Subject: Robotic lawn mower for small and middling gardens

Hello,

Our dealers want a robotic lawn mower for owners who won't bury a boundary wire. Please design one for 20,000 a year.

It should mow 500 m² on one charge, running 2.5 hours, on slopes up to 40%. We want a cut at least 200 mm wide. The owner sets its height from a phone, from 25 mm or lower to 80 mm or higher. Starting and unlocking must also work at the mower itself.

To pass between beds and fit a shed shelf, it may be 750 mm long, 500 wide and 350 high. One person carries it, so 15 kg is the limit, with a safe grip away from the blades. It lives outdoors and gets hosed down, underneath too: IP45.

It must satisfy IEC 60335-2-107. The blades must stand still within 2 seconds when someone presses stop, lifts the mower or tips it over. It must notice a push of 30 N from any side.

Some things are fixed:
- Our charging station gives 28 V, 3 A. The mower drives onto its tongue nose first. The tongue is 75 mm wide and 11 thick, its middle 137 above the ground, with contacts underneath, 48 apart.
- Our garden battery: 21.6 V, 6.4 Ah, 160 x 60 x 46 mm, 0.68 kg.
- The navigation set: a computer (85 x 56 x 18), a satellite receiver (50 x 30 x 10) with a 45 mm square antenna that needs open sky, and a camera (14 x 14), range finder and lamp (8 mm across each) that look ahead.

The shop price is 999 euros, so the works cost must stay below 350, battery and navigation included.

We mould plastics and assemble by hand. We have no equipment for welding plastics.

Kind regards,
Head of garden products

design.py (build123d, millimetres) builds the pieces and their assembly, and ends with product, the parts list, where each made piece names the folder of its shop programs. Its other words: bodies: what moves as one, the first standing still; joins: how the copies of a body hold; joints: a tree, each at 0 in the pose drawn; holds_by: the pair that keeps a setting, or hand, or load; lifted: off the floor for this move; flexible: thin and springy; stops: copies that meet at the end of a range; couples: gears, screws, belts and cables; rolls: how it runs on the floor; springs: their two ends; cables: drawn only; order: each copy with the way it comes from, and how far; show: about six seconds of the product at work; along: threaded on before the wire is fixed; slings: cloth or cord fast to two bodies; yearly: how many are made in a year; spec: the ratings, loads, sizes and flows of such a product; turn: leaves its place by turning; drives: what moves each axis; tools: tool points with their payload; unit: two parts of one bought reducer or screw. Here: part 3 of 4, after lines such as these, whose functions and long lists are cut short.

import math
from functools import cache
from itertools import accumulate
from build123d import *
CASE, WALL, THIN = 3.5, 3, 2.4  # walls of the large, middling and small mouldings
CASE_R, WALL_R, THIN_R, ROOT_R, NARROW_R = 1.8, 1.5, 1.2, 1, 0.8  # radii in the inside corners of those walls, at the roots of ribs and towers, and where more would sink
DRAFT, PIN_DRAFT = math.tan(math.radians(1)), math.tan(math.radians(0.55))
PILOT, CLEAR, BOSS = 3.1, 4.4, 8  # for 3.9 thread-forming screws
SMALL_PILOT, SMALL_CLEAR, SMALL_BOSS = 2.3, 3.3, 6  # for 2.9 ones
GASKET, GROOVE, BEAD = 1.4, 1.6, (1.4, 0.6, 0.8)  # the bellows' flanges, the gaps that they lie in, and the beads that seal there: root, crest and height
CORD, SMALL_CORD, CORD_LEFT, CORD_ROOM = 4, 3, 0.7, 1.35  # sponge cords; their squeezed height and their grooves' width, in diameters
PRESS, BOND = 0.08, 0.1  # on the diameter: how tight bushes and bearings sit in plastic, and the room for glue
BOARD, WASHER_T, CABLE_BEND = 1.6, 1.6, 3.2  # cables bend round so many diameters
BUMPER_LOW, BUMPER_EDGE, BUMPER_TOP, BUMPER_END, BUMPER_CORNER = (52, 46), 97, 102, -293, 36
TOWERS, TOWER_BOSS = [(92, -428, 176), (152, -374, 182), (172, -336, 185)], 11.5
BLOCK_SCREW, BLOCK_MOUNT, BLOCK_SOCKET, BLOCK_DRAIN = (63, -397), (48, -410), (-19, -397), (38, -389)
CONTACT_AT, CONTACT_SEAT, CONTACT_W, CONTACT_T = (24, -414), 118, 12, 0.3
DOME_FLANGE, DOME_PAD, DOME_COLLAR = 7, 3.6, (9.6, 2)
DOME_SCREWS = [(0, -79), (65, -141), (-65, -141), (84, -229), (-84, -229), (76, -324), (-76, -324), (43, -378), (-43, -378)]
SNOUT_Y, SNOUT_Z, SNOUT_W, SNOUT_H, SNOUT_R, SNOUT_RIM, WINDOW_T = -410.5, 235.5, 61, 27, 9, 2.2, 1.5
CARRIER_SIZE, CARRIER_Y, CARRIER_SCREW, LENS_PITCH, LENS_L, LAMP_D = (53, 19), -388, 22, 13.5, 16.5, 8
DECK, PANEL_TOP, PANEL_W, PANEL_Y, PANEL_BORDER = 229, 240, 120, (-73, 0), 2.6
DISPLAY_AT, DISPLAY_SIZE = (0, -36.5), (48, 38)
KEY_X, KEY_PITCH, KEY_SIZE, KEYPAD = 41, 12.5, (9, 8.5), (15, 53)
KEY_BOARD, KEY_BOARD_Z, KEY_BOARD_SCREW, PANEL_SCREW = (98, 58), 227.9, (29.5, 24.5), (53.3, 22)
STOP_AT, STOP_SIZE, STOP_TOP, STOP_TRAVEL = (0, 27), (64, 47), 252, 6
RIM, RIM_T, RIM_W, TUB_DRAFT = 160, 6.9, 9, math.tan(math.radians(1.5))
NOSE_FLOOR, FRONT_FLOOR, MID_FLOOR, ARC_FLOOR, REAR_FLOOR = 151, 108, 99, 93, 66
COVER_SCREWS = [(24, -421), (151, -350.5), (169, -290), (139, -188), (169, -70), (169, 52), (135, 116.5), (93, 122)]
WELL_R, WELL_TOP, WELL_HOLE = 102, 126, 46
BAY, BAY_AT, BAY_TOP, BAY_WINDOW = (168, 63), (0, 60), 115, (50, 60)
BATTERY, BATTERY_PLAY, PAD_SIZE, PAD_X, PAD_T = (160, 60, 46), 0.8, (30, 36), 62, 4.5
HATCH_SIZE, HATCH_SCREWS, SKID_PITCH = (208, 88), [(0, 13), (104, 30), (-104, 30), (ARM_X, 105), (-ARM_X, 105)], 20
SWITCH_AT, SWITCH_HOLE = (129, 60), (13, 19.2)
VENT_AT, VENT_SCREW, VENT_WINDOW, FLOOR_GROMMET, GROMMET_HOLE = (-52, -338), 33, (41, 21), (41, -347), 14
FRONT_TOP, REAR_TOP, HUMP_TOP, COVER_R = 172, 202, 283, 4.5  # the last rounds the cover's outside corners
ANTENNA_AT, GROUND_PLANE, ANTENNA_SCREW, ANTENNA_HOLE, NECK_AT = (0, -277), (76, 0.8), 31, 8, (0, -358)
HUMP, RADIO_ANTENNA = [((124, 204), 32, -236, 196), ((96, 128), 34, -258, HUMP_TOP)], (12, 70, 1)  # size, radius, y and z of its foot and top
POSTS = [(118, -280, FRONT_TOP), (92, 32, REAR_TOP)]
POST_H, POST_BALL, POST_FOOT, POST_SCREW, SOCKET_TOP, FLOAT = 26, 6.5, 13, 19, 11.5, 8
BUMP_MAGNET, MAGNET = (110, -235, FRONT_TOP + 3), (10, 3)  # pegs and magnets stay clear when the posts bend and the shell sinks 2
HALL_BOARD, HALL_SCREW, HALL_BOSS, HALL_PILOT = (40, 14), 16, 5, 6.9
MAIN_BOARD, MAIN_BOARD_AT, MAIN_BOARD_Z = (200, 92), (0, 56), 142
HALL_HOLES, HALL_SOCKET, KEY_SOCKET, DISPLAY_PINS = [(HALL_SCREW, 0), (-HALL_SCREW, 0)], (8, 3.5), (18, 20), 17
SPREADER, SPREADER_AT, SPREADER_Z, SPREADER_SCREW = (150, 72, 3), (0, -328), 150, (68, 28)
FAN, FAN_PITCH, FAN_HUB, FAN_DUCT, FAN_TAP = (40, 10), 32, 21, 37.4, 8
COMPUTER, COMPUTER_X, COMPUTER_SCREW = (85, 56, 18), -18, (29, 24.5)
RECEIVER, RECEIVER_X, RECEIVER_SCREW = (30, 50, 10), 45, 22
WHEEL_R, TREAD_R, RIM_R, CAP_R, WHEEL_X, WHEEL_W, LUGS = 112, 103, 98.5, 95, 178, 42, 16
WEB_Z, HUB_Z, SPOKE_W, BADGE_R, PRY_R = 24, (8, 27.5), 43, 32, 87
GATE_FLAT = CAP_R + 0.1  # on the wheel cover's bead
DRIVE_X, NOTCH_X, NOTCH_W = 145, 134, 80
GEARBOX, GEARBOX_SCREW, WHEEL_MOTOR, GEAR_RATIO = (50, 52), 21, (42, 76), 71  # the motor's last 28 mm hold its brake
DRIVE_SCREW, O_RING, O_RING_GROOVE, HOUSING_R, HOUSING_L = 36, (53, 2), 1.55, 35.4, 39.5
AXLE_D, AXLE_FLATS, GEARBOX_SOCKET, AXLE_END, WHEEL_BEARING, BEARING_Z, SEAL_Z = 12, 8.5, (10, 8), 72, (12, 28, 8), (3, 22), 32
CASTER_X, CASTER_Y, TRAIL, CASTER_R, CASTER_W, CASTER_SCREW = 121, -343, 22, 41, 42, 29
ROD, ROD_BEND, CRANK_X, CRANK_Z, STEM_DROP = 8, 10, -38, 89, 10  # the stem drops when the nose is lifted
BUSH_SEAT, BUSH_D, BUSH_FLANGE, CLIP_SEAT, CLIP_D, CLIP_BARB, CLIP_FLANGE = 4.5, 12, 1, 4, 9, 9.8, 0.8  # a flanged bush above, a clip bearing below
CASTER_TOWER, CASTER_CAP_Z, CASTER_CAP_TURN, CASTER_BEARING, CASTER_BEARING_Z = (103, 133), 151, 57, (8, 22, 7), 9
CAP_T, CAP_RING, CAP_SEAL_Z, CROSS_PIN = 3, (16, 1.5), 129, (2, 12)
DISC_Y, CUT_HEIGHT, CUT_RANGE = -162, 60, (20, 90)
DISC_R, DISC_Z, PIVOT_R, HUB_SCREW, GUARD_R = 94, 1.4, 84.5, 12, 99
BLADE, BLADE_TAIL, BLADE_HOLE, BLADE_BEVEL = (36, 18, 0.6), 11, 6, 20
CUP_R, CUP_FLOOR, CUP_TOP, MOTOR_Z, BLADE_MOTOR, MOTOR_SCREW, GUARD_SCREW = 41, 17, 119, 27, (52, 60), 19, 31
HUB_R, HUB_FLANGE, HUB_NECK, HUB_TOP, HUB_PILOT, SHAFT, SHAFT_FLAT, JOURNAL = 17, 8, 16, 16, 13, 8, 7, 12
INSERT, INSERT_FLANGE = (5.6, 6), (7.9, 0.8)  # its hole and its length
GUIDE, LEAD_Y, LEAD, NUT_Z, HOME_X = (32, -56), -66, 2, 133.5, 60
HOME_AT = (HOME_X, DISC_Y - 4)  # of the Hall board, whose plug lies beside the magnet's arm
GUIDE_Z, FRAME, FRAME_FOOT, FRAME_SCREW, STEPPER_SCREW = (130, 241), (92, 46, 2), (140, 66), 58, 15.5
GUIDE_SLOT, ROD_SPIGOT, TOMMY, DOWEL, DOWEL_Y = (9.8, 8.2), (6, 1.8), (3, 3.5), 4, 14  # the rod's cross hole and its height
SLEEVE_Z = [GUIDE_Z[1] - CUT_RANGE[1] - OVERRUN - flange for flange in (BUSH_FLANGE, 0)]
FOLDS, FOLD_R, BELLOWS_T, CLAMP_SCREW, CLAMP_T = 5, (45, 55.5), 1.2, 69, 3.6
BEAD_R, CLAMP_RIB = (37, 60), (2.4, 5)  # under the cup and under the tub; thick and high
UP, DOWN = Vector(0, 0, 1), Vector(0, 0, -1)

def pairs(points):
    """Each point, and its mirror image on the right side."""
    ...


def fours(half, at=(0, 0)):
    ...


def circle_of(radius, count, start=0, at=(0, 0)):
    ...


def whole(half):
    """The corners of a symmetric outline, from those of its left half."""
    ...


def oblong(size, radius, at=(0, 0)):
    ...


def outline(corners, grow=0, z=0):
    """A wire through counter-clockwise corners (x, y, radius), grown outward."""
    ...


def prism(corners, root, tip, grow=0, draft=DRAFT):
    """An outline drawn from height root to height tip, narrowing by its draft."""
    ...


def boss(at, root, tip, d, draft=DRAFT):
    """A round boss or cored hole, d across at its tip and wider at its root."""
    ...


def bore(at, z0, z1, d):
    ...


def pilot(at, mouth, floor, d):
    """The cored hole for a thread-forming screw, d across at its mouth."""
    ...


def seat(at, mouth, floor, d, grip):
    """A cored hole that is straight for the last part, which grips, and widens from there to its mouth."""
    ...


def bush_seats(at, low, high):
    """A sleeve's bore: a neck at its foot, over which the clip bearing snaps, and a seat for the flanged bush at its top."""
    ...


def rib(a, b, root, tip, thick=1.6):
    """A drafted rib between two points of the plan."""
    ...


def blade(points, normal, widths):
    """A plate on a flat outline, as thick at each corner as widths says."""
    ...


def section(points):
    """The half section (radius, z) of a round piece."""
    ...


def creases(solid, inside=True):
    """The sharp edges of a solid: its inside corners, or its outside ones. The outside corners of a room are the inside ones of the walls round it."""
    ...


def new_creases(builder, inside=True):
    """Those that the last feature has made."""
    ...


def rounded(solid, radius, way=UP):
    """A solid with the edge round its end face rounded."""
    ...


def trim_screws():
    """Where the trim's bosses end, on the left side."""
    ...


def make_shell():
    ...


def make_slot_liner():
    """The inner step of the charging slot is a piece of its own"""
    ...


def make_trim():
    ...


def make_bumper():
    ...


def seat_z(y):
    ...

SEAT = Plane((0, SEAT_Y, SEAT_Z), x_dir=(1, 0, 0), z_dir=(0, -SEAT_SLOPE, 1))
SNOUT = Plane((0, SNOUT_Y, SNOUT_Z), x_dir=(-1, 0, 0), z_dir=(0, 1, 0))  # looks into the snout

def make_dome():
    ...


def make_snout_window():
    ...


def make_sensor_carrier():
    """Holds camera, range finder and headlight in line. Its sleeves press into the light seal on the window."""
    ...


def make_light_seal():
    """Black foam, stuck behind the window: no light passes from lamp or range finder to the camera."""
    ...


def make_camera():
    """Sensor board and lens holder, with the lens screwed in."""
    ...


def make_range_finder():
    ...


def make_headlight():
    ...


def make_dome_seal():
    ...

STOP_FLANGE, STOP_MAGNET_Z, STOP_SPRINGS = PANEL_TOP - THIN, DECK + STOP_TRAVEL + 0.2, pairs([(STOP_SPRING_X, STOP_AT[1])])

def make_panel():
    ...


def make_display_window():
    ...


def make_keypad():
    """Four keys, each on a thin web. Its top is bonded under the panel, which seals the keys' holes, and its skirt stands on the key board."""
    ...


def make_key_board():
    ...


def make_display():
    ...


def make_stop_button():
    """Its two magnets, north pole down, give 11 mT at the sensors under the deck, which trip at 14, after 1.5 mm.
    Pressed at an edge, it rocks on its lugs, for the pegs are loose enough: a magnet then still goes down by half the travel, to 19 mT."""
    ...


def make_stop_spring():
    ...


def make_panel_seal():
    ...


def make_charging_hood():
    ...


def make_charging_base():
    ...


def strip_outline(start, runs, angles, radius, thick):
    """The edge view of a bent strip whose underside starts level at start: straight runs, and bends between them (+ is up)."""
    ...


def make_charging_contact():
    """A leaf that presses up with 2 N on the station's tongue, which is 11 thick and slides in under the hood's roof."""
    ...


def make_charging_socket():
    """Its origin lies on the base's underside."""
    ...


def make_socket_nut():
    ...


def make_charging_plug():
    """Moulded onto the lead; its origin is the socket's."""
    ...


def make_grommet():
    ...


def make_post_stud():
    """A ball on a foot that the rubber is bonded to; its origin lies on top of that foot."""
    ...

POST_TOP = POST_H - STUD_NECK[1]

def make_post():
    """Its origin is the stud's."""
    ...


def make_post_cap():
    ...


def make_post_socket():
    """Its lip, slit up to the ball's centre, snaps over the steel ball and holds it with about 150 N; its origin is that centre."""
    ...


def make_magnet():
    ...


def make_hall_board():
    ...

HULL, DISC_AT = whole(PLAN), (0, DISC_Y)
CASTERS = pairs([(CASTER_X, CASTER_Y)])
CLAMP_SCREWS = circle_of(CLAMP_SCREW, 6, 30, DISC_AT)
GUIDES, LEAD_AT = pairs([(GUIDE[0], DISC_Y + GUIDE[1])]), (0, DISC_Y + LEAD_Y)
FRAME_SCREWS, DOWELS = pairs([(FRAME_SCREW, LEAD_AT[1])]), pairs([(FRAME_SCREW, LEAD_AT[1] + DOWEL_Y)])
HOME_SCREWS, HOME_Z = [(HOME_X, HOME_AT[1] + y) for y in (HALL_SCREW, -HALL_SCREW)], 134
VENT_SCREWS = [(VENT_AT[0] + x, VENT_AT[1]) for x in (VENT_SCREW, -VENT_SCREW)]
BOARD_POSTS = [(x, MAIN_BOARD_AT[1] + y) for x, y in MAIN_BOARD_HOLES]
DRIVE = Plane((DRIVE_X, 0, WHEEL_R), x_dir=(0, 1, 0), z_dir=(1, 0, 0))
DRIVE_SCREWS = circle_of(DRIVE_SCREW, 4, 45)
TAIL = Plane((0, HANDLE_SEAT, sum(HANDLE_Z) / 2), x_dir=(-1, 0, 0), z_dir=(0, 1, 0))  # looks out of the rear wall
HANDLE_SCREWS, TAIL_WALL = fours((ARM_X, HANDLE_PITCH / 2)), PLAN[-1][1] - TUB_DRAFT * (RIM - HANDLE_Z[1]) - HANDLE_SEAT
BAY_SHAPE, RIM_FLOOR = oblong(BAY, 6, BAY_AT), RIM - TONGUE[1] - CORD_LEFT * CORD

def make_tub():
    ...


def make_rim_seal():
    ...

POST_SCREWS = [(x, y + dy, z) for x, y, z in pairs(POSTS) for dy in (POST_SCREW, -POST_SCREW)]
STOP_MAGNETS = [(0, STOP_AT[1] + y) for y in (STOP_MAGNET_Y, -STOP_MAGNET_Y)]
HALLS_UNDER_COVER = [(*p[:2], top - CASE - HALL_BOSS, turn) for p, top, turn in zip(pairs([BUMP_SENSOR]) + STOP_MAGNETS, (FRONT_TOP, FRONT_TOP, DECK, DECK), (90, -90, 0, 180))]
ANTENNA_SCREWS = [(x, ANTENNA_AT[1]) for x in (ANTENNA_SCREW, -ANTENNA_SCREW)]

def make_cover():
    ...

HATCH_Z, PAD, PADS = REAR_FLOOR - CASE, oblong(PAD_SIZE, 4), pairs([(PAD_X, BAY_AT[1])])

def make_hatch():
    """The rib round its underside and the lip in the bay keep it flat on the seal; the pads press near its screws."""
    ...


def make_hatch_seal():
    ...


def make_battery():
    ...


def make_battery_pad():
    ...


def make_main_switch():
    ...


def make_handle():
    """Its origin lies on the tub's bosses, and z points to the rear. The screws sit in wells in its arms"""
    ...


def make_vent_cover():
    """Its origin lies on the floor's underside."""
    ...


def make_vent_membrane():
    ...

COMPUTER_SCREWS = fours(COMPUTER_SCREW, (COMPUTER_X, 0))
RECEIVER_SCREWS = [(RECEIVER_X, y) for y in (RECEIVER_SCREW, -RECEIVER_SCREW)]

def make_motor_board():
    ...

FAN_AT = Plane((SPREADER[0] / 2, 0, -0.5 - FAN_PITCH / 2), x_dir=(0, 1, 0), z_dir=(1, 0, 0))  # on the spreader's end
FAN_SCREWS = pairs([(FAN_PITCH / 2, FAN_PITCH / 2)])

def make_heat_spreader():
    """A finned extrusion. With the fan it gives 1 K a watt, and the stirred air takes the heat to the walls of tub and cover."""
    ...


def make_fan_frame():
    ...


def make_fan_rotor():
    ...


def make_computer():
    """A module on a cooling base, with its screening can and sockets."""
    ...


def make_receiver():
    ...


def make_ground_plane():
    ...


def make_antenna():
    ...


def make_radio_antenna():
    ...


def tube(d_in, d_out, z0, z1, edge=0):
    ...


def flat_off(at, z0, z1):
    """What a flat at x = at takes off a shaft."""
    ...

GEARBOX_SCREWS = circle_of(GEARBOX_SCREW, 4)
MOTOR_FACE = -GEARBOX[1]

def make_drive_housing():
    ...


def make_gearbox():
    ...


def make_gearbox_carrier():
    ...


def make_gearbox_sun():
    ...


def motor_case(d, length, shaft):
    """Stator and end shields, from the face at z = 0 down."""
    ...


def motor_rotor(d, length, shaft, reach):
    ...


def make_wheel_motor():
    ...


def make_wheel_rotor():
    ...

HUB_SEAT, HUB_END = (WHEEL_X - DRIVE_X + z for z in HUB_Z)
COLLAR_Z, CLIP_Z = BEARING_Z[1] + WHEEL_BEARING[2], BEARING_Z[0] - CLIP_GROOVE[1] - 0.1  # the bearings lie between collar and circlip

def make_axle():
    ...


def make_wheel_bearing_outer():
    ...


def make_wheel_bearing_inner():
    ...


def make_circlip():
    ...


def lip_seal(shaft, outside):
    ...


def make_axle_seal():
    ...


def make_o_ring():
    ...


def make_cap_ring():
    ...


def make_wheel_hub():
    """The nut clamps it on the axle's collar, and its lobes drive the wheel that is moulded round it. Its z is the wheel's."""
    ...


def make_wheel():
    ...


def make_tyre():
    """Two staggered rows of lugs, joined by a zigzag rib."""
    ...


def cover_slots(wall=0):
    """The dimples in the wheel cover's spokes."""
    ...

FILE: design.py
def cover_dishes():
    """The four dishes between its spokes."""
    face = WHEEL_W - 1
    with BuildPart() as dish:
        revolve(section([(BADGE_R - 8, face + 0.45), (84, face - 7), (99, face + 7), (BADGE_R - 8, face + 7)]), Axis.Z)
        fillet(dish.edges().filter_by(GeomType.CIRCLE).sort_by(Axis.Z)[0], THIN_R)
        add(Solid.make_loft([outline(oblong((100, 100), 7, (50 + width / 2, 50 + width / 2)), 0, z) for width, z in ((SPOKE_W + 5, face - 9), (SPOKE_W - 2.5, face + 4.2))], ruled=True), mode=Mode.INTERSECT)
        fillet(creases(dish.part, inside=False).filter_by_position(Axis.Z, 0, face + 3), THIN_R)
    return [dish.solid().rotate(Axis.Z, turn) for turn in range(0, 360, 90)]


def wheel_cover_room(wall):
    face, foot = WHEEL_W - 1 - wall, WEB_Z + WALL - 1
    dish = [(84 + 0.4 * wall, face - 7), (BADGE_R + 2 - 1.3 * wall, face - 0.8), (BADGE_R - wall, face - 0.7), (BADGE_R - 3 - 0.5 * wall, face + 3.5), (0, face + 3.8)]
    spoke = Solid.make_loft([outline(oblong((2 * CAP_R, width), 0), -wall, z) for width, z in ((SPOKE_W + 5, face - 9), (SPOKE_W, face - 0.2))], ruled=True)
    spoke = rounded(spoke, NARROW_R) & rounded(boss((0, 0), foot + 1, face - 0.2, 2 * CAP_R - 6), THIN_R)
    with BuildPart() as room:
        revolve(section([(0, foot), (CAP_R - wall + 0.1, foot), (CAP_R - wall - 0.1, face + 1.2), *dish]), Axis.Z)
        fillet(creases(room.part, inside=False).filter_by_position(Axis.Z, foot + 1, WHEEL_W + 5), NARROW_R)
        add([spoke.rotate(Axis.Z, turn) for turn in (0, 90)])
        add(cover_slots(wall), mode=Mode.SUBTRACT)
        fillet(new_creases(room, inside=False), NARROW_R)
    return room.part


def make_wheel_cover():
    face, foot = WHEEL_W - 1, WEB_Z + WALL
    bead = [(CAP_R - 0.7, foot), (CAP_R + 0.6, foot + 4.5), (CAP_R + 0.6, foot + 5.5), (CAP_R, foot + 5.5)]
    with BuildPart() as cover:
        revolve(section([(0, foot), *bead, (CAP_R - 0.2, face), (91, face), (90.7, face - 0.2), (BADGE_R - 0.4, face - 0.2), (BADGE_R - 3, face + 3.5), (0, face + 3.8)]), Axis.Z)
        fillet(creases(cover.part).sort_by(SortBy.LENGTH)[0], THIN_R)
        add([*cover_dishes(), *(rounded(slot, NARROW_R, DOWN) for slot in cover_slots())], mode=Mode.SUBTRACT)
        add([wheel_cover_room(2.2), flat_off(GATE_FLAT, WEB_Z, WHEEL_W)], mode=Mode.SUBTRACT)
    return cover.part


# ---------------------------------------------------------------- casters

CASTER_AXLE_END, STEM_TOP = CASTER_BEARING_Z + CASTER_BEARING[2], CASTER_TOWER[1] + BUSH_FLANGE + STEM_DROP
STEM_PATH = [(CASTER_AXLE_END, TRAIL, CASTER_R), (CRANK_X, TRAIL, CASTER_R), (CRANK_X, 0, CRANK_Z), (0, 0, CRANK_Z), (0, 0, STEM_TOP)]
STEM_TAP, CASTER_WELLS = 12, circle_of(CASTER_SCREW, 3, 90)

PIN_AT = Plane((-CASTER_AXLE_END - 0.2 - CROSS_PIN[0] / 2, TRAIL - CROSS_PIN[1] / 2, CASTER_R), z_dir=(0, 1, 0))  # the inner bearing stops on this pin
THRUST_Z = CASTER_TOWER[0] - CLIP_FLANGE - WASHER_T
THRUST_PIN_AT = Plane((CROSS_PIN[1] / 2, 0, THRUST_Z - CROSS_PIN[0] / 2), z_dir=(-1, 0, 0))  # carries the washer on which the nose stands; parallel to the axle, it lies in the stem's neutral plane


def make_caster_stem():
    with BuildPart() as stem:
        with BuildLine() as path:
            FilletPolyline(*STEM_PATH, radius=ROD_BEND)
        with BuildSketch(Plane(STEM_PATH[0], z_dir=(-1, 0, 0))):
            Circle(ROD / 2)
        sweep(path=path.line)
        chamfer([e for e in stem.edges().filter_by(GeomType.CIRCLE) if min((e.arc_center - Vector(p)).length for p in (STEM_PATH[0], STEM_PATH[-1])) < 0.01], 0.5)
        add([Solid.make_cylinder(2, STEM_TAP, Plane(STEM_PATH[0], z_dir=(-1, 0, 0))), bore((0, 0), STEM_TOP, STEM_TOP - STEM_TAP, 4),
             *(Solid.make_cylinder(CROSS_PIN[0] / 2, CROSS_PIN[1], at) for at in (PIN_AT, THRUST_PIN_AT))], mode=Mode.SUBTRACT)
    return stem.part


def make_cross_pin():
    return tube(1.2, CROSS_PIN[0], 0, CROSS_PIN[1], 0.2)


def make_caster_half():
    """Two make a wheel: each has three screw wells, and three bosses for the other's screws."""
    r, w, race = CASTER_R, CASTER_W / 2, (CASTER_BEARING[1] - PRESS) / 2
    wells, bosses = CASTER_WELLS, circle_of(CASTER_SCREW, 3, 30)
    with BuildPart() as half:
        with BuildSketch(Plane.XZ) as profile:
            Polygon((0, 0), (r, 0), (r - 0.6, w), (0, w), align=None)
            fillet(profile.vertices().group_by(Axis.Y)[-1].sort_by(Axis.X)[-1], 9)
        revolve(axis=Axis.Z)
        with BuildSketch(Plane.XZ) as room:
            Polygon((race + 2.6, 0), (r - WALL, 0), (r - WALL - 0.5, w - WALL), (race + 3, w - WALL), align=None)
            hub, tread = room.vertices().group_by(Axis.Y)[-1].sort_by(Axis.X)
            fillet(hub, WALL_R)
            fillet(room.vertices().sort_by_distance(tread)[0], 6)
        revolve(axis=Axis.Z, mode=Mode.SUBTRACT)
        add([boss(p, w - 1, 0, 10) for p in wells] + [boss(p, w - 1, 0, SMALL_BOSS) for p in bosses])
        fillet(new_creases(half), ROOT_R)
        revolve(section([(0, 0), (race - 1.3, 0), (race - 1.5, CASTER_BEARING_Z), (race, CASTER_BEARING_Z), (race, CASTER_AXLE_END + 0.5), (race + 0.6, w), (0, w)]), Axis.Z, mode=Mode.SUBTRACT)
        add([hole for p in wells for hole in (boss(p, w + 1, THIN, 6.2), bore(p, -1, 3, SMALL_CLEAR))] + [pilot(p, 0, w - THIN, SMALL_PILOT) for p in bosses], mode=Mode.SUBTRACT)
    return half.part


def make_caster_bearing_outer():
    return tube(12.7, CASTER_BEARING[1], 0, CASTER_BEARING[2], 0.3)


def make_caster_bearing_inner():
    return tube(CASTER_BEARING[0], 12.5, 0, CASTER_BEARING[2])


def make_bush():
    r, seat_r = ROD / 2 + 0.04, BUSH_D / 2
    with BuildPart() as bush:
        revolve(section([(r, BUSH_FLANGE), (7.5, BUSH_FLANGE), (7.5, 0), (seat_r, 0), (seat_r, 0.5 - BUSH_SEAT), (seat_r - 0.5, -BUSH_SEAT + 0.1), (seat_r - 0.7, -5), (r, -5)]), Axis.Z)
    return bush.part


def make_clip_bearing():
    """Slit, so that its small flange passes the hole."""
    r, neck, barb = ROD / 2 + 0.04, CLIP_D / 2, CLIP_BARB / 2
    with BuildPart() as bearing:
        revolve(section([(r, -CLIP_FLANGE), (6.5, -CLIP_FLANGE), (6.5, 0), (neck, 0), (neck, CLIP_SEAT + 0.15), (barb, CLIP_SEAT + 0.15), (barb, CLIP_SEAT + 0.35), (neck, CLIP_SEAT + 1), (r, CLIP_SEAT + 1)]), Axis.Z)
        add(prism(oblong((6, 1.6), 0, (5, 0)), -1, 6, 0, 0), mode=Mode.SUBTRACT)
    return bearing.part


def make_ring_magnet():
    return tube(4.2, 15, 0, 3, 0.2)


def make_caster_cap():
    """Carries the lift sensor clear of the stem, and seals on the tower with an O-ring."""
    foot, (ring, cord) = CAP_SEAL_Z + 0.3 - CASTER_CAP_Z, CAP_RING
    with BuildPart() as cap:
        add([prism(oblong((2 * HALL_SCREW + 9, 14), 4), CAP_T, 0), boss((0, 0), CAP_T, 0, 24), boss((0, 0), 1, foot, 21.4)])
        fillet(creases(cap.part).filter_by(GeomType.CIRCLE), NARROW_R)
        add([rounded(boss((0, 0), foot, 0, ring + 0.1, PIN_DRAFT), WALL_R), bore((0, 0), foot, foot + 2, ring + 1.6 * cord), boss((0, 0), foot - 1, foot + 0.3, ring + 1.6 * cord, 0.5),
             *(bore((x, 0), -1, CAP_T, SMALL_CLEAR) for x in (HALL_SCREW, -HALL_SCREW))], mode=Mode.SUBTRACT)
    return cap.part


# ---------------------------------------------------------------- cutter and lift

GUARD_SCREWS, MOTOR_SCREWS, HUB_SCREWS = circle_of(GUARD_SCREW, 4, 45), circle_of(MOTOR_SCREW, 4), circle_of(HUB_SCREW, 3, -90)
PIVOTS, NUT_SCREWS = circle_of(PIVOT_R, 3, -90), [(8, LEAD_Y), (-8, LEAD_Y)]
DISC_TOP, PAD_Z, GUARD_Z, CARRIAGE_TOP = DISC_Z + WALL, 1, CUP_FLOOR - GROOVE - THIN, CUP_TOP + 4


def make_motor_cup():
    """The cup for the blade motor, with the lift's carriage on its rim. The left rod guides it."""
    floor, r = CUP_FLOOR + WALL, CUP_R + DRAFT * (CUP_TOP - CUP_FLOOR)
    slot = oblong(GUIDE_SLOT, 4, (-GUIDE[0], GUIDE[1]))
    with BuildPart() as cup:
        add([boss((0, 0), CUP_TOP + 1, CUP_FLOOR, 2 * CUP_R), boss((0, 0), CARRIAGE_TOP, CUP_TOP, 2 * r + 8)])
        fillet(creases(cup.part), WALL_R)
        add([prism(whole([(18, LEAD_Y - 14, 6), (42, GUIDE[1] - 7, 6), (42, -15, 2)]), CARRIAGE_TOP, CUP_TOP), prism(oblong((30, 15), 7, (HOME_X - 7.5, 0)), CARRIAGE_TOP, CUP_TOP)])
        add([boss(p, CARRIAGE_TOP - 1, top, BUSH_D + 4) for p, top in zip(pairs([GUIDE]), SLEEVE_Z)] + [boss((0, LEAD_Y), CARRIAGE_TOP - 1, NUT_Z, 15)] + [boss(p, CARRIAGE_TOP - 1, NUT_Z, SMALL_BOSS) for p in NUT_SCREWS])
        add([rib((-27, GUIDE[1] + 4), (27, GUIDE[1] + 4), CARRIAGE_TOP - 1, CUP_TOP + 22, 2.2)]
            + [blade([(x, y + 6, CARRIAGE_TOP - 1), (x, -29, CARRIAGE_TOP - 1), (x, y + 6, CUP_TOP + 22)], (1, 0, 0), [2.6, 2.6, 2.1]) for x, y in pairs([(GUIDE[0] + 2, GUIDE[1])])])
        fillet(creases(cup.part).filter_by(Plane.XY.offset(CARRIAGE_TOP)).filter_by_position(Axis.Z, CARRIAGE_TOP - 0.1, CARRIAGE_TOP + 0.1), ROOT_R)
        add(rounded(boss((0, 0), CARRIAGE_TOP + 1, floor, 2 * (CUP_R - WALL)), WALL_R, DOWN), mode=Mode.SUBTRACT)
        add(prism(oblong((9, 20), 0, (0, CUP_R)), CARRIAGE_TOP + 1, CUP_TOP - 6, 0, 3 * DRAFT), mode=Mode.SUBTRACT)  # the motor's lead leaves here
        add([boss((0, 0), floor - 1, MOTOR_Z, 27), *(boss(p, floor - 1, MOTOR_Z, 9) for p in MOTOR_SCREWS), *(boss(p, floor - 1, CUP_FLOOR + 12, SMALL_BOSS) for p in GUARD_SCREWS)])
        add([seat((0, 0), MOTOR_Z + 1, CUP_FLOOR + 1, 22, 5), bore((0, 0), 0, floor, 19), boss((0, LEAD_Y), CUP_TOP - 1, NUT_Z + 1, 10.8, PIN_DRAFT), bore((HOME_X, 0), CUP_TOP - 1, CUP_TOP + MAGNET[1], MAGNET[0] + BOND)]
            + [boss(p, CUP_FLOOR - 1, MOTOR_Z + 1, CLEAR - 0.1, PIN_DRAFT) for p in MOTOR_SCREWS] + [pilot(p, CUP_FLOOR, CUP_FLOOR + 9.8, SMALL_PILOT) for p in GUARD_SCREWS]
            + bush_seats(GUIDE, CUP_TOP, SLEEVE_Z[0]) + [prism(slot, CUP_TOP + 0.5, SLEEVE_Z[1] + 1, 0, -PIN_DRAFT), prism(slot, CUP_TOP + 0.5, CUP_TOP - 1, 0, -1)]
            + [pilot(p, NUT_Z, CARRIAGE_TOP, SMALL_PILOT) for p in NUT_SCREWS], mode=Mode.SUBTRACT)
    return cup.part


def make_blade_motor():
    with BuildPart() as motor:
        add([motor_case(*BLADE_MOTOR, JOURNAL), tube(JOURNAL + 0.06, 21.9, 0, 1.8)])
        add([bore(p, 0, -7, 4) for p in MOTOR_SCREWS], mode=Mode.SUBTRACT)
    return motor.part


SHAFT_END = MOTOR_Z - DISC_Z - 0.3


def make_blade_rotor():
    """The hub is screwed against the step in its shaft."""
    with BuildPart() as rotor:
        add([motor_rotor(*BLADE_MOTOR, JOURNAL, MOTOR_Z - HUB_TOP), motor_rotor(*BLADE_MOTOR, SHAFT, SHAFT_END)])
        add([flat_off(SHAFT_FLAT - SHAFT / 2, MOTOR_Z - HUB_TOP, SHAFT_END + 1), bore((0, 0), SHAFT_END, SHAFT_END - 12, 4)], mode=Mode.SUBTRACT)
    return rotor.part


def make_blade_seal():
    return lip_seal(JOURNAL, 22)


def hub_bore():
    return bore((0, 0), 0, 20, SHAFT + 0.04) - flat_off(SHAFT / 2 - SHAFT_FLAT - 0.02, -1, 21)


def make_disc_hub():
    with BuildPart() as hub:
        revolve(section([(0, DISC_Z), (HUB_PILOT / 2 - 0.5, DISC_Z), (HUB_PILOT / 2, DISC_Z + 0.5), (HUB_PILOT / 2, DISC_TOP), (HUB_R, DISC_TOP), (HUB_R, DISC_TOP + HUB_FLANGE),
                         (HUB_NECK / 2, DISC_TOP + HUB_FLANGE), (HUB_NECK / 2, HUB_TOP), (0, HUB_TOP)]), Axis.Z)
        add([hub_bore(), *(bore(p, 0, 20, 4) for p in HUB_SCREWS)], mode=Mode.SUBTRACT)
    return hub.part


def make_disc():
    with BuildPart() as disc:
        revolve(section([(HUB_PILOT / 2 + 0.1, DISC_Z), (19.5, DISC_Z), (20, DISC_Z - 1.4), (22, DISC_Z - 1.4), (22.5, DISC_Z), (DISC_R - 1.5, DISC_Z), (DISC_R, DISC_Z + 1.5), (DISC_R - 0.1, 8),
                         (DISC_R - 2.4, 8), (DISC_R - 2.6, DISC_TOP), (HUB_PILOT / 2 + 0.1, DISC_TOP)]), Axis.Z)
        add([solid for p in PIVOTS for solid in (boss(p, DISC_TOP - 1, 9.5, 11), boss(p, DISC_Z + 1, PAD_Z, 12))]
            + [rib(*(circle_of(r, 1, turn)[0] for r in (38, DISC_R - 2)), DISC_TOP - 1, 7.5, 1.8) for turn in range(0, 360, 60)])
        add([hole for p in PIVOTS for hole in (bore(p, 0, PAD_Z + INSERT[1] + 1.2, INSERT[0]), bore(p, 0, PAD_Z + INSERT_FLANGE[1], INSERT_FLANGE[0] + 0.2))]
            + [bore(p, 0, 6, CLEAR) for p in HUB_SCREWS], mode=Mode.SUBTRACT)
    return disc.part


def make_insert():
    """Drawn to the root of its knurl, whose crests, 6.3 across, melt into the disc"""
    with BuildPart() as insert:
        add([tube(4, INSERT[0] + PRESS, -INSERT[1], 0), tube(4, INSERT_FLANGE[0], -INSERT_FLANGE[1], 0)])
    return insert.part


def make_blade():
    """Swings on its screw; both long edges cut."""
    length, width, thick = BLADE
    run = thick / math.tan(math.radians(BLADE_BEVEL))
    with BuildPart() as knife:
        with BuildSketch(Plane.YZ.offset(-BLADE_TAIL)):
            Polygon((-width / 2, 0), (width / 2, 0), (width / 2 - run, thick), (run - width / 2, thick), align=None)
        extrude(amount=length)
        Hole(BLADE_HOLE / 2)
    return knife.part


def make_guard():
    with BuildPart() as guard:
        revolve(section([(25, GUARD_Z), (GUARD_R - 5, GUARD_Z), (GUARD_R - THIN - 0.4, GUARD_Z - 2), (GUARD_R - THIN, 3.5), (GUARD_R, 3.5), (GUARD_R - 0.4, GUARD_Z - 1), (GUARD_R - 4, GUARD_Z + THIN),
                         (34.6, GUARD_Z + THIN), (34.5, CUP_FLOOR), (25, CUP_FLOOR)]), Axis.Z)
        add([bore(p, 0, 20, SMALL_CLEAR) for p in GUARD_SCREWS], mode=Mode.SUBTRACT)
    return guard.part


def bead(r, z):
    """The section of a sealing bead on a flange, from the outside in."""
    root, crest, high = BEAD
    return [(r + root / 2, z), (r + crest / 2, z + high), (r - crest / 2, z + high), (r - root / 2, z)]


def make_bellows():
    """Closes the tub round the cup at every cutting height. Only the bead on each flange is squeezed."""
    (root, crest), low, high = FOLD_R, CUP_FLOOR - GROOVE, WELL_TOP - CUT_HEIGHT - GROOVE
    count = 2 * FOLDS - 1
    folds = [((root, crest)[k % 2], low + GASKET + (high - low - GASKET) * k / count) for k in range(count + 1)]
    shift = BELLOWS_T / math.sin(math.atan2(folds[1][1] - folds[0][1], crest - root)) / 2
    inner, outer = [(r - shift, z) for r, z in folds], [(r + shift, z) for r, z in folds]
    with BuildPart() as bellows:
        revolve(section([(35, low), (outer[0][0], low), *outer, (crest + 6, high), (crest + 6, high + GASKET), *bead(BEAD_R[1], high + GASKET),
                         (inner[-1][0], high + GASKET), *inner[::-1], *bead(BEAD_R[0], low + GASKET), (35, low + GASKET)]), Axis.Z)
    return bellows.part


def make_clamp_ring():
    """Its rib keeps it flat between the screws."""
    step, (thick, high) = FOLD_R[1] + 6.5, CLAMP_RIB
    with BuildPart() as ring:
        revolve(section([(FOLD_R[1] + 2, -CLAMP_T), (CLAMP_SCREW + 4.4, -CLAMP_T), (CLAMP_SCREW + 4.5, 0), (step, 0), (step, -GROOVE), (FOLD_R[1] + 2, -GROOVE)]), Axis.Z)
        revolve(section([(step, -CLAMP_T), (step + DRAFT * high, -CLAMP_T - high), (step + thick - DRAFT * high, -CLAMP_T - high), (step + thick, -CLAMP_T)]), Axis.Z)
        add([bore((x, y - DISC_Y), -5, 1, SMALL_CLEAR) for x, y in CLAMP_SCREWS], mode=Mode.SUBTRACT)
    return ring.part


def make_guide_rod():
    """Its spigot locates it in the frame; a bar through its foot holds it while the screw is turned."""
    r, length, (spigot, high) = ROD / 2, GUIDE_Z[1] - GUIDE_Z[0], ROD_SPIGOT
    with BuildPart() as rod:
        revolve(section([(0, 0), (r - 0.5, 0), (r, 0.5), (r, length), (spigot / 2, length), (spigot / 2, length + high - 0.3), (spigot / 2 - 0.3, length + high), (0, length + high)]), Axis.Z)
        add([bore((0, 0), length + high, length + high - STEM_TAP, 4), Solid.make_cylinder(TOMMY[0] / 2, ROD, Plane((0, -r, TOMMY[1]), z_dir=(0, 1, 0)))], mode=Mode.SUBTRACT)
    return rod.part


FRAME_BEND = 2
FRAME_RUNS = [FRAME_FOOT[1] - FRAME[0] / 2 - FRAME_BEND, GUIDE_Z[1] - FRAME_FOOT[0] - 2 * FRAME_BEND - FRAME[2], FRAME[0] - 2 * (FRAME_BEND + FRAME[2])]
FRAME_HOLES = [((0, 0), 22.2), *((p, 3.4) for p in fours((STEPPER_SCREW, STEPPER_SCREW))), *((p, ROD_SPIGOT[0] + 0.1) for p in pairs([(GUIDE[0], GUIDE[1] - LEAD_Y)]))]
FOOT_HOLES = [(0, 4.5), (DOWEL_Y, DOWEL + 0.3)]  # y, and diameter


def make_lift_frame():
    """A bridge over the carriage for the lift motor and the rods' tops."""
    with BuildPart() as frame:
        extrude(Plane.XZ * strip_outline((-FRAME_FOOT[1], FRAME_FOOT[0]), FRAME_RUNS + FRAME_RUNS[1::-1], (90, -90, -90, 90), FRAME_BEND, FRAME[2]), FRAME[1] / 2, both=True)
        add([bore(p, 230, 250, d) for p, d in FRAME_HOLES] + [bore((x, y), 130, 150, d) for x in (FRAME_SCREW, -FRAME_SCREW) for y, d in FOOT_HOLES], mode=Mode.SUBTRACT)
    return frame.part


def make_lift_motor():
    """NEMA 17, 34 long; its face is z = 0 and the screw points to +z."""
    with BuildPart() as motor:
        Box(42.3, 42.3, 34, align=(Align.CENTER, Align.CENTER, Align.MAX))
        chamfer(motor.edges().filter_by(Axis.Z), 4.5)
        add(bore((0, 0), 0, 2, 22))
        add([bore((0, 0), 2, -7, 8.2), *(bore(p, 0, -4.5, 3) for p in fours((STEPPER_SCREW, STEPPER_SCREW)))], mode=Mode.SUBTRACT)
    return motor.part


def make_lead_screw():
    with BuildPart() as screw:
        revolve(section([(0, -6.8), (4, -6.8), (4, 99.2), (3.2, 100), (0, 100)]), Axis.Z)  # Tr8 x 2
    return screw.part


def make_lead_nut():
    with BuildPart() as nut:
        add([tube(8.1, 10.2, -10, 5), tube(8.1, 22, 0, 3.5)])
        with PolarLocations(8, 4):
            Hole(1.75)
    return nut.part


# ---------------------------------------------------------------- standard parts

def tapping_screw(d, length):
    head, high = 0.95 * d, 0.83 * d
    with BuildPart() as screw:
        revolve(section([(0, -length), (0.1 * d, -length), (d / 2, 0.8 * d - length), (d / 2, 0), (head, 0), (head, 0.57 * high), (0.66 * head, high), (0, high)]), Axis.Z)
        with Locations((0, 0, high)):
            Box(d, 0.22 * d, high, mode=Mode.SUBTRACT)
            Box(0.22 * d, d, high, mode=Mode.SUBTRACT)
    return screw.part


def socket_screw(d, length, head, key):
    """head: its half section above z = 0, from the shank outward."""
    with BuildPart() as screw:
        revolve(section([(0, -length), (0.39 * d, -length), (d / 2, 0.12 * d - length), (d / 2, 0), *head, (0, head[-1][1])]), Axis.Z)
        with BuildSketch(Plane.XY.offset(head[-1][1])):
            RegularPolygon(key / 2, 6, major_radius=False)
        extrude(amount=-1.5, mode=Mode.SUBTRACT)
    return screw.part


def make_case_screw():
    return tapping_screw(3.9, 13)


def make_small_screw():
    return tapping_screw(2.9, 9.5)


def make_short_screw():
    return tapping_screw(2.9, 8)


def make_long_screw():
    return tapping_screw(2.9, 13)


BUTTON_HEAD, CAP_HEAD = [(3.8, 0), (3.8, 0.35), (3.45, 0.9), (1.55, 2.2)], [(2.75, 0), (2.75, 2.7), (2.5, 3)]


def make_button_screw():
    return socket_screw(4, 10, BUTTON_HEAD, 2.5)


def make_motor_screw():
    return socket_screw(4, 16, BUTTON_HEAD, 2.5)


def make_gearbox_screw():
    return socket_screw(3, 10, CAP_HEAD, 2.5)


def make_fan_screw():
    return socket_screw(3, 16, CAP_HEAD, 2.5)


def make_module_screw():
    return socket_screw(3, 8, CAP_HEAD, 2.5)


def make_stepper_screw():
    return socket_screw(3, 6, CAP_HEAD, 2.5)


def make_blade_screw():
    """Its origin is the shoulder, which seats on the insert."""
    return socket_screw(4, 5.5, [(BLADE_HOLE / 2 - 0.15, 0), (BLADE_HOLE / 2 - 0.15, PAD_Z), (4.5, PAD_Z), (4.5, PAD_Z + 1.2), (3, PAD_Z + 2.4)], 2.5)


def make_large_washer():
    return tube(4.3, 12, 0, 1)


def make_gearbox_washer():
    """Seals under the screw's head, like the motor's."""
    return tube(3.2, 7, 0, 0.5)


def make_motor_washer():
    return tube(4.3, 9, 0, 0.8)


def make_wheel_washer():
    return tube(8.4, 16, 0, WASHER_T)


def make_wheel_nut():
    with BuildPart() as nut:
        with BuildSketch():
            RegularPolygon(6.5, 6, major_radius=False)
        extrude(amount=6.8)
        add(boss((0, 0), 6.8, 9.2, 10.4, 0.37))
        Hole(4)
    return nut.part


# ---------------------------------------------------------------- where the pieces stand

HERE, FLIP, HALF = Location(), Rot(180, 0, 0), Rot(0, 0, 180)


def spots(points, z=None, turn=HERE, rise=0):
    """A place at each point: at height z, or at the point's own height plus rise."""
    return [Pos(p[0], p[1], p[2] + rise if z is None else z) * turn for p in points]


def on(frames, places):
    return [frame * place for frame in frames for place in places]


def up(*heights):
    return [Pos(0, 0, z) for z in heights]


DRIVES = [DRIVE.location, HALF * DRIVE.location]  # left, right
WHEELS = on(DRIVES, up(WHEEL_X - DRIVE_X))
STEMS = spots(CASTERS, 0)
CASTER_HUBS = on(STEMS, [Pos(0, TRAIL, CASTER_R) * Rot(0, 90, 0)])  # their z is +x
CASTER_HALVES = on(CASTER_HUBS, [HERE, FLIP])
CAPS = [Pos(x, y, CASTER_CAP_Z) * Rot(0, 0, math.copysign(CASTER_CAP_TURN, x)) for x, y in CASTERS]
CUTTER = Pos(*DISC_AT, CUT_HEIGHT)
BLADES = [CUTTER * Pos(p) * Rot(0, 0, 120 * k - 90) for k, p in enumerate(PIVOTS)]
LIFT_MOTOR = Pos(*LEAD_AT, GUIDE_Z[1] + FRAME[2]) * FLIP
CARRIER = SNOUT.location * Pos(0, 0, CARRIER_Y - SNOUT_Y) * FLIP
SPREADER_TOP = Pos(*SPREADER_AT, SPREADER_Z + SPREADER[2])
HALLS = [*(Pos(x, y, z - BOARD) * Rot(0, 0, turn) for x, y, z, turn in HALLS_UNDER_COVER), *on(CAPS, up(CAP_T)), Pos(*HOME_AT, HOME_Z) * Rot(0, 0, -90)]
BATTERY_Z = BAY_TOP - BATTERY[2]
FAN_PLACE, SOCKET_PLACE = Pos(*SPREADER_AT, SPREADER_Z) * FAN_AT.location, Pos(*BLOCK_SOCKET, BUMPER_TOP)
HUMP_FOOT, HUMP_BROW = (Vector(0, y - size[1] / 2 + CASE, z - CASE * k) for k, (size, _, y, z) in enumerate(HUMP))  # of its front wall, inside
RADIO = Plane(HUMP_FOOT + (HUMP_BROW - HUMP_FOOT) * 0.54, x_dir=(-1, 0, 0), z_dir=(HUMP_BROW - HUMP_FOOT).cross(Vector(1, 0, 0))).location

if __name__ == "__main__":
    case_screw, small_screw, short_screw, long_screw = make_case_screw(), make_small_screw(), make_short_screw(), make_long_screw()
    button_screw, large_washer = make_button_screw(), make_large_washer()
    bush, clip_bearing, magnet, washer = make_bush(), make_clip_bearing(), make_magnet(), make_wheel_washer()
    copies_at = lambda places, piece: [place * piece for place in places]
    assembly = Compound(children=[
        HERE * make_tub(),  # Tub-1
        Pos(0, 0, RIM_FLOOR) * make_rim_seal(),  # Rim seal-1
        HERE * make_cover(),  # Cover-1
        *copies_at(spots(pairs(COVER_SCREWS), RIM + CASE), case_screw),  # Cover screw
        TAIL.location * make_handle(),  # Handle-1
        *copies_at(on([TAIL.location], spots(HANDLE_SCREWS, CASE)), case_screw),  # Handle screw
        Pos(*BAY_AT, BATTERY_Z) * make_battery(),  # Battery-1
        *copies_at(spots(PADS, REAR_FLOOR), make_battery_pad()),  # Battery pad
        Pos(*BAY_AT, REAR_FLOOR + CORD_LEFT * CORD) * make_hatch_seal(),  # Hatch seal-1
        HERE * make_hatch(),  # Hatch-1
        *copies_at(spots(HATCH_SCREWS, HATCH_Z, FLIP), case_screw),  # Hatch screw
        Pos(*SWITCH_AT, REAR_FLOOR) * make_main_switch(),  # Main switch-1
        Pos(*VENT_AT, FRONT_FLOOR) * make_vent_membrane(),  # Vent membrane-1
        Pos(*VENT_AT, FRONT_FLOOR) * make_vent_cover(),  # Vent cover-1
        *copies_at(spots(VENT_SCREWS, FRONT_FLOOR - WALL, FLIP), small_screw),  # Vent screw
        Pos(*FLOOR_GROMMET, FRONT_FLOOR) * make_grommet(),  # Grommet-1
        Pos(*MAIN_BOARD_AT, MAIN_BOARD_Z) * make_motor_board(),  # Motor board-1
        *copies_at(spots(BOARD_POSTS, MAIN_BOARD_Z + BOARD), small_screw),  # Board screw
        Pos(*SPREADER_AT, SPREADER_Z) * make_heat_spreader(),  # Heat spreader-1
        *copies_at(on([SPREADER_TOP], spots(fours(SPREADER_SCREW), 0)), small_screw),  # Spreader screw
        SPREADER_TOP * Pos(COMPUTER_X, 0) * make_computer(),  # Computer-1
        SPREADER_TOP * Pos(RECEIVER_X, 0) * make_receiver(),  # Receiver-1
        *copies_at(on([SPREADER_TOP], spots(COMPUTER_SCREWS + RECEIVER_SCREWS, -SPREADER[2], FLIP)), make_module_screw()),  # Module screw
        FAN_PLACE * make_fan_frame(),  # Fan-1
        FAN_PLACE * make_fan_rotor(),  # Fan rotor-1
        *copies_at(on([FAN_PLACE], spots(FAN_SCREWS, FAN[1])), make_fan_screw()),  # Fan screw
        *copies_at(HALLS, make_hall_board()),  # Hall board
        *copies_at(on(HALLS[:4], spots(HALL_HOLES, 0, FLIP)) + on(HALLS[6:], spots(HALL_HOLES, BOARD)), short_screw),  # Hall screw

        *copies_at(DRIVES, make_drive_housing()),  # Drive housing
        *copies_at(on(DRIVES, spots(DRIVE_SCREWS, 4)), case_screw),  # Drive screw
        *copies_at(on(DRIVES, up(O_RING_GROOVE / 2)), make_o_ring()),  # O-ring
        *copies_at(DRIVES, make_gearbox()),  # Gearbox
        *copies_at(DRIVES, make_gearbox_carrier()),  # Planet carrier
        *copies_at(DRIVES, make_gearbox_sun()),  # Sun gear
        *copies_at(on(DRIVES, up(MOTOR_FACE)), make_wheel_motor()),  # Wheel motor
        *copies_at(on(DRIVES, up(MOTOR_FACE)), make_wheel_rotor()),  # Wheel rotor
        *copies_at(on(DRIVES, spots(GEARBOX_SCREWS, 4)), make_gearbox_washer()),  # Gearbox washer
        *copies_at(on(DRIVES, spots(GEARBOX_SCREWS, 4.5)), make_gearbox_screw()),  # Gearbox screw
        *copies_at(DRIVES, make_axle()),  # Axle
        *copies_at(on(DRIVES, up(*BEARING_Z)), make_wheel_bearing_outer()),  # Axle bearing 2RS outer
        *copies_at(on(DRIVES, up(*BEARING_Z)), make_wheel_bearing_inner()),  # Axle bearing 2RS inner
        *copies_at(on(DRIVES, up(CLIP_Z + 0.1)), make_circlip()),  # Circlip
        *copies_at(on(DRIVES, up(SEAL_Z)), make_axle_seal()),  # Axle seal
        *copies_at(WHEELS, make_wheel_hub()),  # Wheel hub
        *copies_at(WHEELS, make_wheel()),  # Wheel
        *copies_at(WHEELS, make_tyre()),  # Tyre
        *copies_at(WHEELS, make_wheel_cover()),  # Wheel cover
        *copies_at(on(DRIVES, up(HUB_END)), washer),  # Wheel washer
        *copies_at(on(DRIVES, up(HUB_END + WASHER_T)), make_wheel_nut()),  # Wheel nut

        *copies_at(STEMS, make_caster_stem()),  # Caster stem
        *copies_at(CASTER_HALVES, make_caster_half()),  # Caster half
        *copies_at(on(CASTER_HALVES, spots(CASTER_WELLS, THIN)), small_screw),  # Caster screw
        *copies_at(on(CASTER_HALVES, up(CASTER_BEARING_Z)), make_caster_bearing_outer()),  # Caster bearing 2RS outer
        *copies_at(on(CASTER_HALVES, up(CASTER_BEARING_Z)), make_caster_bearing_inner()),  # Caster bearing 2RS inner
        *copies_at(on(CASTER_HUBS, up(CASTER_AXLE_END)) + on(STEMS, up(STEM_TOP)), large_washer),  # Stem washer
        *copies_at(on(CASTER_HUBS, up(CASTER_AXLE_END + 1)) + on(STEMS, up(STEM_TOP + 4)), button_screw),  # Stem screw
        *copies_at(on(STEMS, up(STEM_TOP + 1)), make_ring_magnet()),  # Ring magnet
        *copies_at(on(STEMS, [PIN_AT.location, THRUST_PIN_AT.location]), make_cross_pin()),  # Cross pin
        *copies_at(on(STEMS, up(THRUST_Z)), washer),  # Thrust washer
        *copies_at(spots(CASTERS, CASTER_TOWER[0]), clip_bearing),  # Caster clip bearing
        *copies_at(spots(CASTERS, CASTER_TOWER[1]), bush),  # Caster bush

        *copies_at(spots(CASTERS, CAP_SEAL_Z + 1.2), make_cap_ring()),  # Cap O-ring
        *copies_at(CAPS, make_caster_cap()),  # Caster cap
        *copies_at(on(HALLS[4:6], spots(HALL_HOLES, BOARD)), long_screw),  # Cap screw

        CUTTER * make_motor_cup(),  # Motor cup-1
        CUTTER * Pos(*GUIDE, CUP_TOP) * clip_bearing,  # Guide clip bearing-1
        CUTTER * Pos(*GUIDE, SLEEVE_Z[0]) * bush,  # Guide bush-1
        CUTTER * Pos(HOME_X, 0, CUP_TOP) * magnet,  # Home magnet-1
        CUTTER * Pos(0, 0, CUP_FLOOR + 1) * make_blade_seal(),  # Blade seal-1
        CUTTER * Pos(0, 0, MOTOR_Z) * FLIP * HALF * make_blade_motor(),  # Blade motor-1
        CUTTER * Pos(0, 0, MOTOR_Z) * FLIP * HALF * make_blade_rotor(),  # Blade rotor-1
        *copies_at(on([CUTTER], spots(MOTOR_SCREWS, CUP_FLOOR, FLIP)), make_motor_washer()),  # Motor washer
        *copies_at(on([CUTTER], spots(MOTOR_SCREWS, CUP_FLOOR - 0.8, FLIP)), make_motor_screw()),  # Motor screw
        CUTTER * make_bellows(),  # Bellows-1
        Pos(*DISC_AT, WELL_TOP) * make_clamp_ring(),  # Clamp ring-1
        *copies_at(spots(CLAMP_SCREWS, WELL_TOP - CLAMP_T, FLIP), small_screw),  # Clamp screw
        CUTTER * make_guard(),  # Guard-1
        *copies_at(on([CUTTER], spots(GUARD_SCREWS, GUARD_Z, FLIP)), long_screw),  # Guard screw
        CUTTER * make_disc_hub(),  # Disc hub-1
        CUTTER * Pos(0, 0, DISC_Z) * FLIP * large_washer,  # Hub washer-1
        CUTTER * Pos(0, 0, DISC_Z - 1) * FLIP * button_screw,  # Hub screw-1
        CUTTER * make_disc(),  # Disc-1
        *copies_at(on([CUTTER], spots(HUB_SCREWS, DISC_Z, FLIP)), button_screw),  # Disc screw
        *copies_at(on(BLADES, [Pos(0, 0, PAD_Z) * FLIP]), make_insert()),  # Insert
        *copies_at(BLADES, make_blade()),  # Blade
        *copies_at(on(BLADES, [Pos(0, 0, PAD_Z) * FLIP]), make_blade_screw()),  # Blade screw
        *copies_at(spots(GUIDES, GUIDE_Z[0]), make_guide_rod()),  # Guide rod
        *copies_at(spots(GUIDES, GUIDE_Z[1] + FRAME[2]), large_washer),  # Rod washer
        *copies_at(spots(GUIDES, GUIDE_Z[1] + FRAME[2] + 1), button_screw),  # Rod screw
        Pos(LEAD_AT) * make_lift_frame(),  # Lift frame-1
        *copies_at(spots(FRAME_SCREWS, FRAME_FOOT[0] + FRAME[2]), case_screw),  # Frame screw
        LIFT_MOTOR * make_lift_motor(),  # Lift motor-1
        LIFT_MOTOR * make_lead_screw(),  # Lead screw-1
        *copies_at(on([LIFT_MOTOR], spots(fours((STEPPER_SCREW, STEPPER_SCREW)), FRAME[2])), make_stepper_screw()),  # Stepper screw
        CUTTER * Pos(0, LEAD_Y, NUT_Z) * make_lead_nut(),  # Lead nut-1
        *copies_at(on([CUTTER], spots(NUT_SCREWS, NUT_Z + 3.5)), small_screw),  # Nut screw

        Pos(*ANTENNA_AT, HUMP_TOP) * make_ground_plane(),  # Ground plane-1
        Pos(*ANTENNA_AT, HUMP_TOP + GROUND_PLANE[1]) * make_antenna(),  # Antenna-1
        *copies_at(spots(ANTENNA_SCREWS, HUMP_TOP + GROUND_PLANE[1]), short_screw),  # Antenna screw
        RADIO * make_radio_antenna(),  # Radio antenna-1
        SEAT.location * Pos(0, 0, -CORD_LEFT * SMALL_CORD) * make_dome_seal(),  # Dome seal-1
        HERE * make_dome(),  # Dome-1
        *copies_at([Pos(x, y, seat_z(y) + DOME_PAD) for x, y in DOME_SCREWS], small_screw),  # Dome screw
        SNOUT.location * make_snout_window(),  # Snout window-1
        SNOUT.location * Pos(0, 0, WINDOW_T) * make_light_seal(),  # Light seal-1
        CARRIER * make_sensor_carrier(),  # Sensor carrier-1
        CARRIER * Pos(0, 0, THIN) * make_camera(),  # Camera-1
        CARRIER * Pos(LENS_PITCH, 0, THIN) * make_range_finder(),  # Range finder-1
        CARRIER * Pos(-LENS_PITCH, 0, THIN) * make_headlight(),  # Headlight-1
        *copies_at(on([CARRIER], spots(pairs([(CARRIER_SCREW, 0)]), THIN)), small_screw),  # Carrier screw
        Pos(0, 0, DECK - CORD_LEFT * SMALL_CORD) * make_panel_seal(),  # Panel seal-1
        HERE * make_panel(),  # Panel-1
        *copies_at(spots(fours(PANEL_SCREW, DISPLAY_AT), DECK - CASE, FLIP), small_screw),  # Panel screw
        Pos(*DISPLAY_AT, PANEL_TOP - 1) * make_display_window(),  # Display window-1
        *copies_at(spots(pairs([(KEY_X, DISPLAY_AT[1])]), KEY_BOARD_Z + BOARD), make_keypad()),  # Keypad
        Pos(*DISPLAY_AT, KEY_BOARD_Z) * make_key_board(),  # Key board-1
        Pos(*DISPLAY_AT, KEY_BOARD_Z + BOARD) * make_display(),  # Display-1
        *copies_at(spots(fours(KEY_BOARD_SCREW, DISPLAY_AT), KEY_BOARD_Z, FLIP), small_screw),  # Key board screw
        Pos(STOP_AT) * make_stop_button(),  # Stop button-1
        *copies_at(spots(STOP_SPRINGS, DECK), make_stop_spring()),  # Stop spring
        *copies_at(spots(STOP_MAGNETS, STOP_MAGNET_Z), magnet),  # Stop magnet

        *copies_at(spots(pairs(POSTS), rise=POST_TOP), make_post()),  # Post
        *copies_at(spots(pairs(POSTS), rise=POST_TOP), make_post_stud()),  # Post stud
        *copies_at(spots(pairs(POSTS)), make_post_cap()),  # Post cap
        *copies_at(spots(POST_SCREWS, rise=3), small_screw),  # Post screw
        *copies_at(spots(pairs(POSTS), rise=POST_H), make_post_socket()),  # Post socket
        *copies_at(spots(pairs(POSTS), turn=FLIP, rise=POST_H + SOCKET_TOP - THIN), small_screw),  # Socket screw
        HERE * make_shell(),  # Shell-1
        HERE * make_slot_liner(),  # Slot liner-1
        HERE * make_trim(),  # Trim-1
        *copies_at(spots(pairs(trim_screws()), turn=FLIP, rise=-THIN), small_screw),  # Trim screw
        *copies_at(spots(pairs([BUMP_MAGNET])), magnet),  # Bump magnet
        HERE * make_bumper(),  # Bumper-1
        *copies_at(spots(pairs(TOWERS), turn=FLIP, rise=-CASE), case_screw),  # Bumper screw
        HERE * make_charging_base(),  # Charging base-1
        HERE * make_charging_hood(),  # Charging hood-1
        SOCKET_PLACE * make_charging_socket(),  # Charging socket-1
        SOCKET_PLACE * Pos(0, 0, CASE) * make_socket_nut(),  # Socket nut-1
        SOCKET_PLACE * make_charging_plug(),  # Charging plug-1
        *copies_at(spots(pairs([CONTACT_AT]), CONTACT_SEAT), make_charging_contact()),  # Charging contact
        *copies_at(spots(pairs([CONTACT_AT]), CONTACT_SEAT + CONTACT_T), small_screw),  # Contact screw
        *copies_at(spots(pairs([BLOCK_SCREW]), BUMPER_TOP, FLIP), small_screw),  # Hood screw
        *copies_at(spots(pairs([BLOCK_MOUNT]), BUMPER_TOP - CASE, FLIP), long_screw),  # Block screw
    ])


# ---------------------------------------------------------------- the product

def n(name, *numbers):
    """Copies of a piece: one, or from the first number to the second."""
    return [f"{name}-{k}" for k in range(numbers[0], numbers[-1] + 1)]


def made(folder, material, finish):
    return {"folder": folder, "material": material, "finish": finish}


def bought(name, material, finish, grams, threads=()):
    return {"bought": name, "material": material, "finish": finish, "grams": grams, **({"threads": list(threads)} if threads else {})}


def thread(d, pitch, at, z0, z1, male=False):
    return {"male": male, "d": d, "pitch": pitch, "from": [*at, z0], "to": [*at, z1]}


def put(copies, way=None, travel=0, **more):
    copies = [copies] if isinstance(copies, str) else copies
    return {"put": copies, **({"from": list(way), "travel": travel} if way else {}), **more}


def xyz(place, *point):
    return [round(v, 2) for v in (place * Pos(*point or (0, 0, 0))).position]


ABOVE, BELOW, FRONT, REAR, LEFT, RIGHT = (0, 0, 1), (0, 0, -1), (0, -1, 0), (0, 1, 0), (1, 0, 0), (-1, 0, 0)
SIDES = {"left": 1, "right": 2}
WHITE, LIGHT_GREY, GREY, CHARCOAL, BLACK = "#f2f0ef plastic", "#c6c2c3 plastic", "#9d9ca3 plastic", "#34363e plastic", "#1b1c20 plastic"
GEAR_MOTOR = f"brushless planetary gear motor 42 mm, {GEAR_RATIO}:1, 24 V 25 W, with Hall sensors and spring-applied brake 0.08 N m, 12 V 3 W"
DISC_MOTOR = "brushless motor 52 x 60, 24 V 90 W, 3000 rpm, with Hall sensors and two ball bearings"
FAN_UNIT, CHARGING_PLUG = "axial fan 40 x 40 x 10, 5 V 0.6 W, 5000 rpm, with ball bearings", "M8 connector with two poles, 60 V 4 A, IP67"
STEPPER = "NEMA 17 stepper 34 long, 24 V 1.2 A, with lead screw Tr8 x 2 and brass nut"
BUSH = bought("flanged plain bush 8 x 12 x 6, flange 15, plastic", "acetal (POM)", "#c8c4b0 plastic", 0.6)
CLIP_BEARING = {**bought("slit clip bearing 8 x 9, flanges 13 and 9.8, for a 4 mm wall, plastic", "acetal (POM)", "dark grey plastic", 0.2), "flexible": True}
STANDARD = {
    "TAPPING 3.9x13": ["Cover screw", "Hatch screw", "Drive screw", "Frame screw", "Bumper screw", "Handle screw"],
    "TAPPING 2.9x9.5": ["Vent screw", "Board screw", "Spreader screw", "Caster screw", "Clamp screw", "Nut screw", "Carrier screw", "Panel screw",
                        "Key board screw", "Post screw", "Socket screw", "Trim screw", "Contact screw", "Hood screw"],
    "TAPPING 2.9x8": ["Hall screw", "Antenna screw"], "TAPPING 2.9x13": ["Cap screw", "Guard screw", "Block screw"],
    "ISO7380 M4x10 with thread lock": ["Stem screw", "Hub screw", "Disc screw", "Rod screw"], "ISO7380 M4x16 with thread lock": ["Motor screw"],
    "ISO4762 M3x10 with thread lock": ["Gearbox screw"], "ISO4762 M3x8 with thread lock": ["Module screw"], "ISO4762 M3x6 with thread lock": ["Stepper screw"],
    "ISO4762 M3x16 with thread lock": ["Fan screw"], "ISO7089 M8": ["Wheel washer", "Thrust washer"], "ISO7040 M8": ["Wheel nut"],
    "BEARING 6001": ["Axle bearing 2RS outer", "Axle bearing 2RS inner"], "BEARING 608": ["Caster bearing 2RS outer", "Caster bearing 2RS inner"],
    "ORING 53x2": ["O-ring"], "ORING 16x1.5": ["Cap O-ring"], "NYLON M3": ["Gearbox washer"], "NYLON M4": ["Motor washer"],
    "MAGNET 10x3": ["Home magnet", "Stop magnet", "Bump magnet"]}
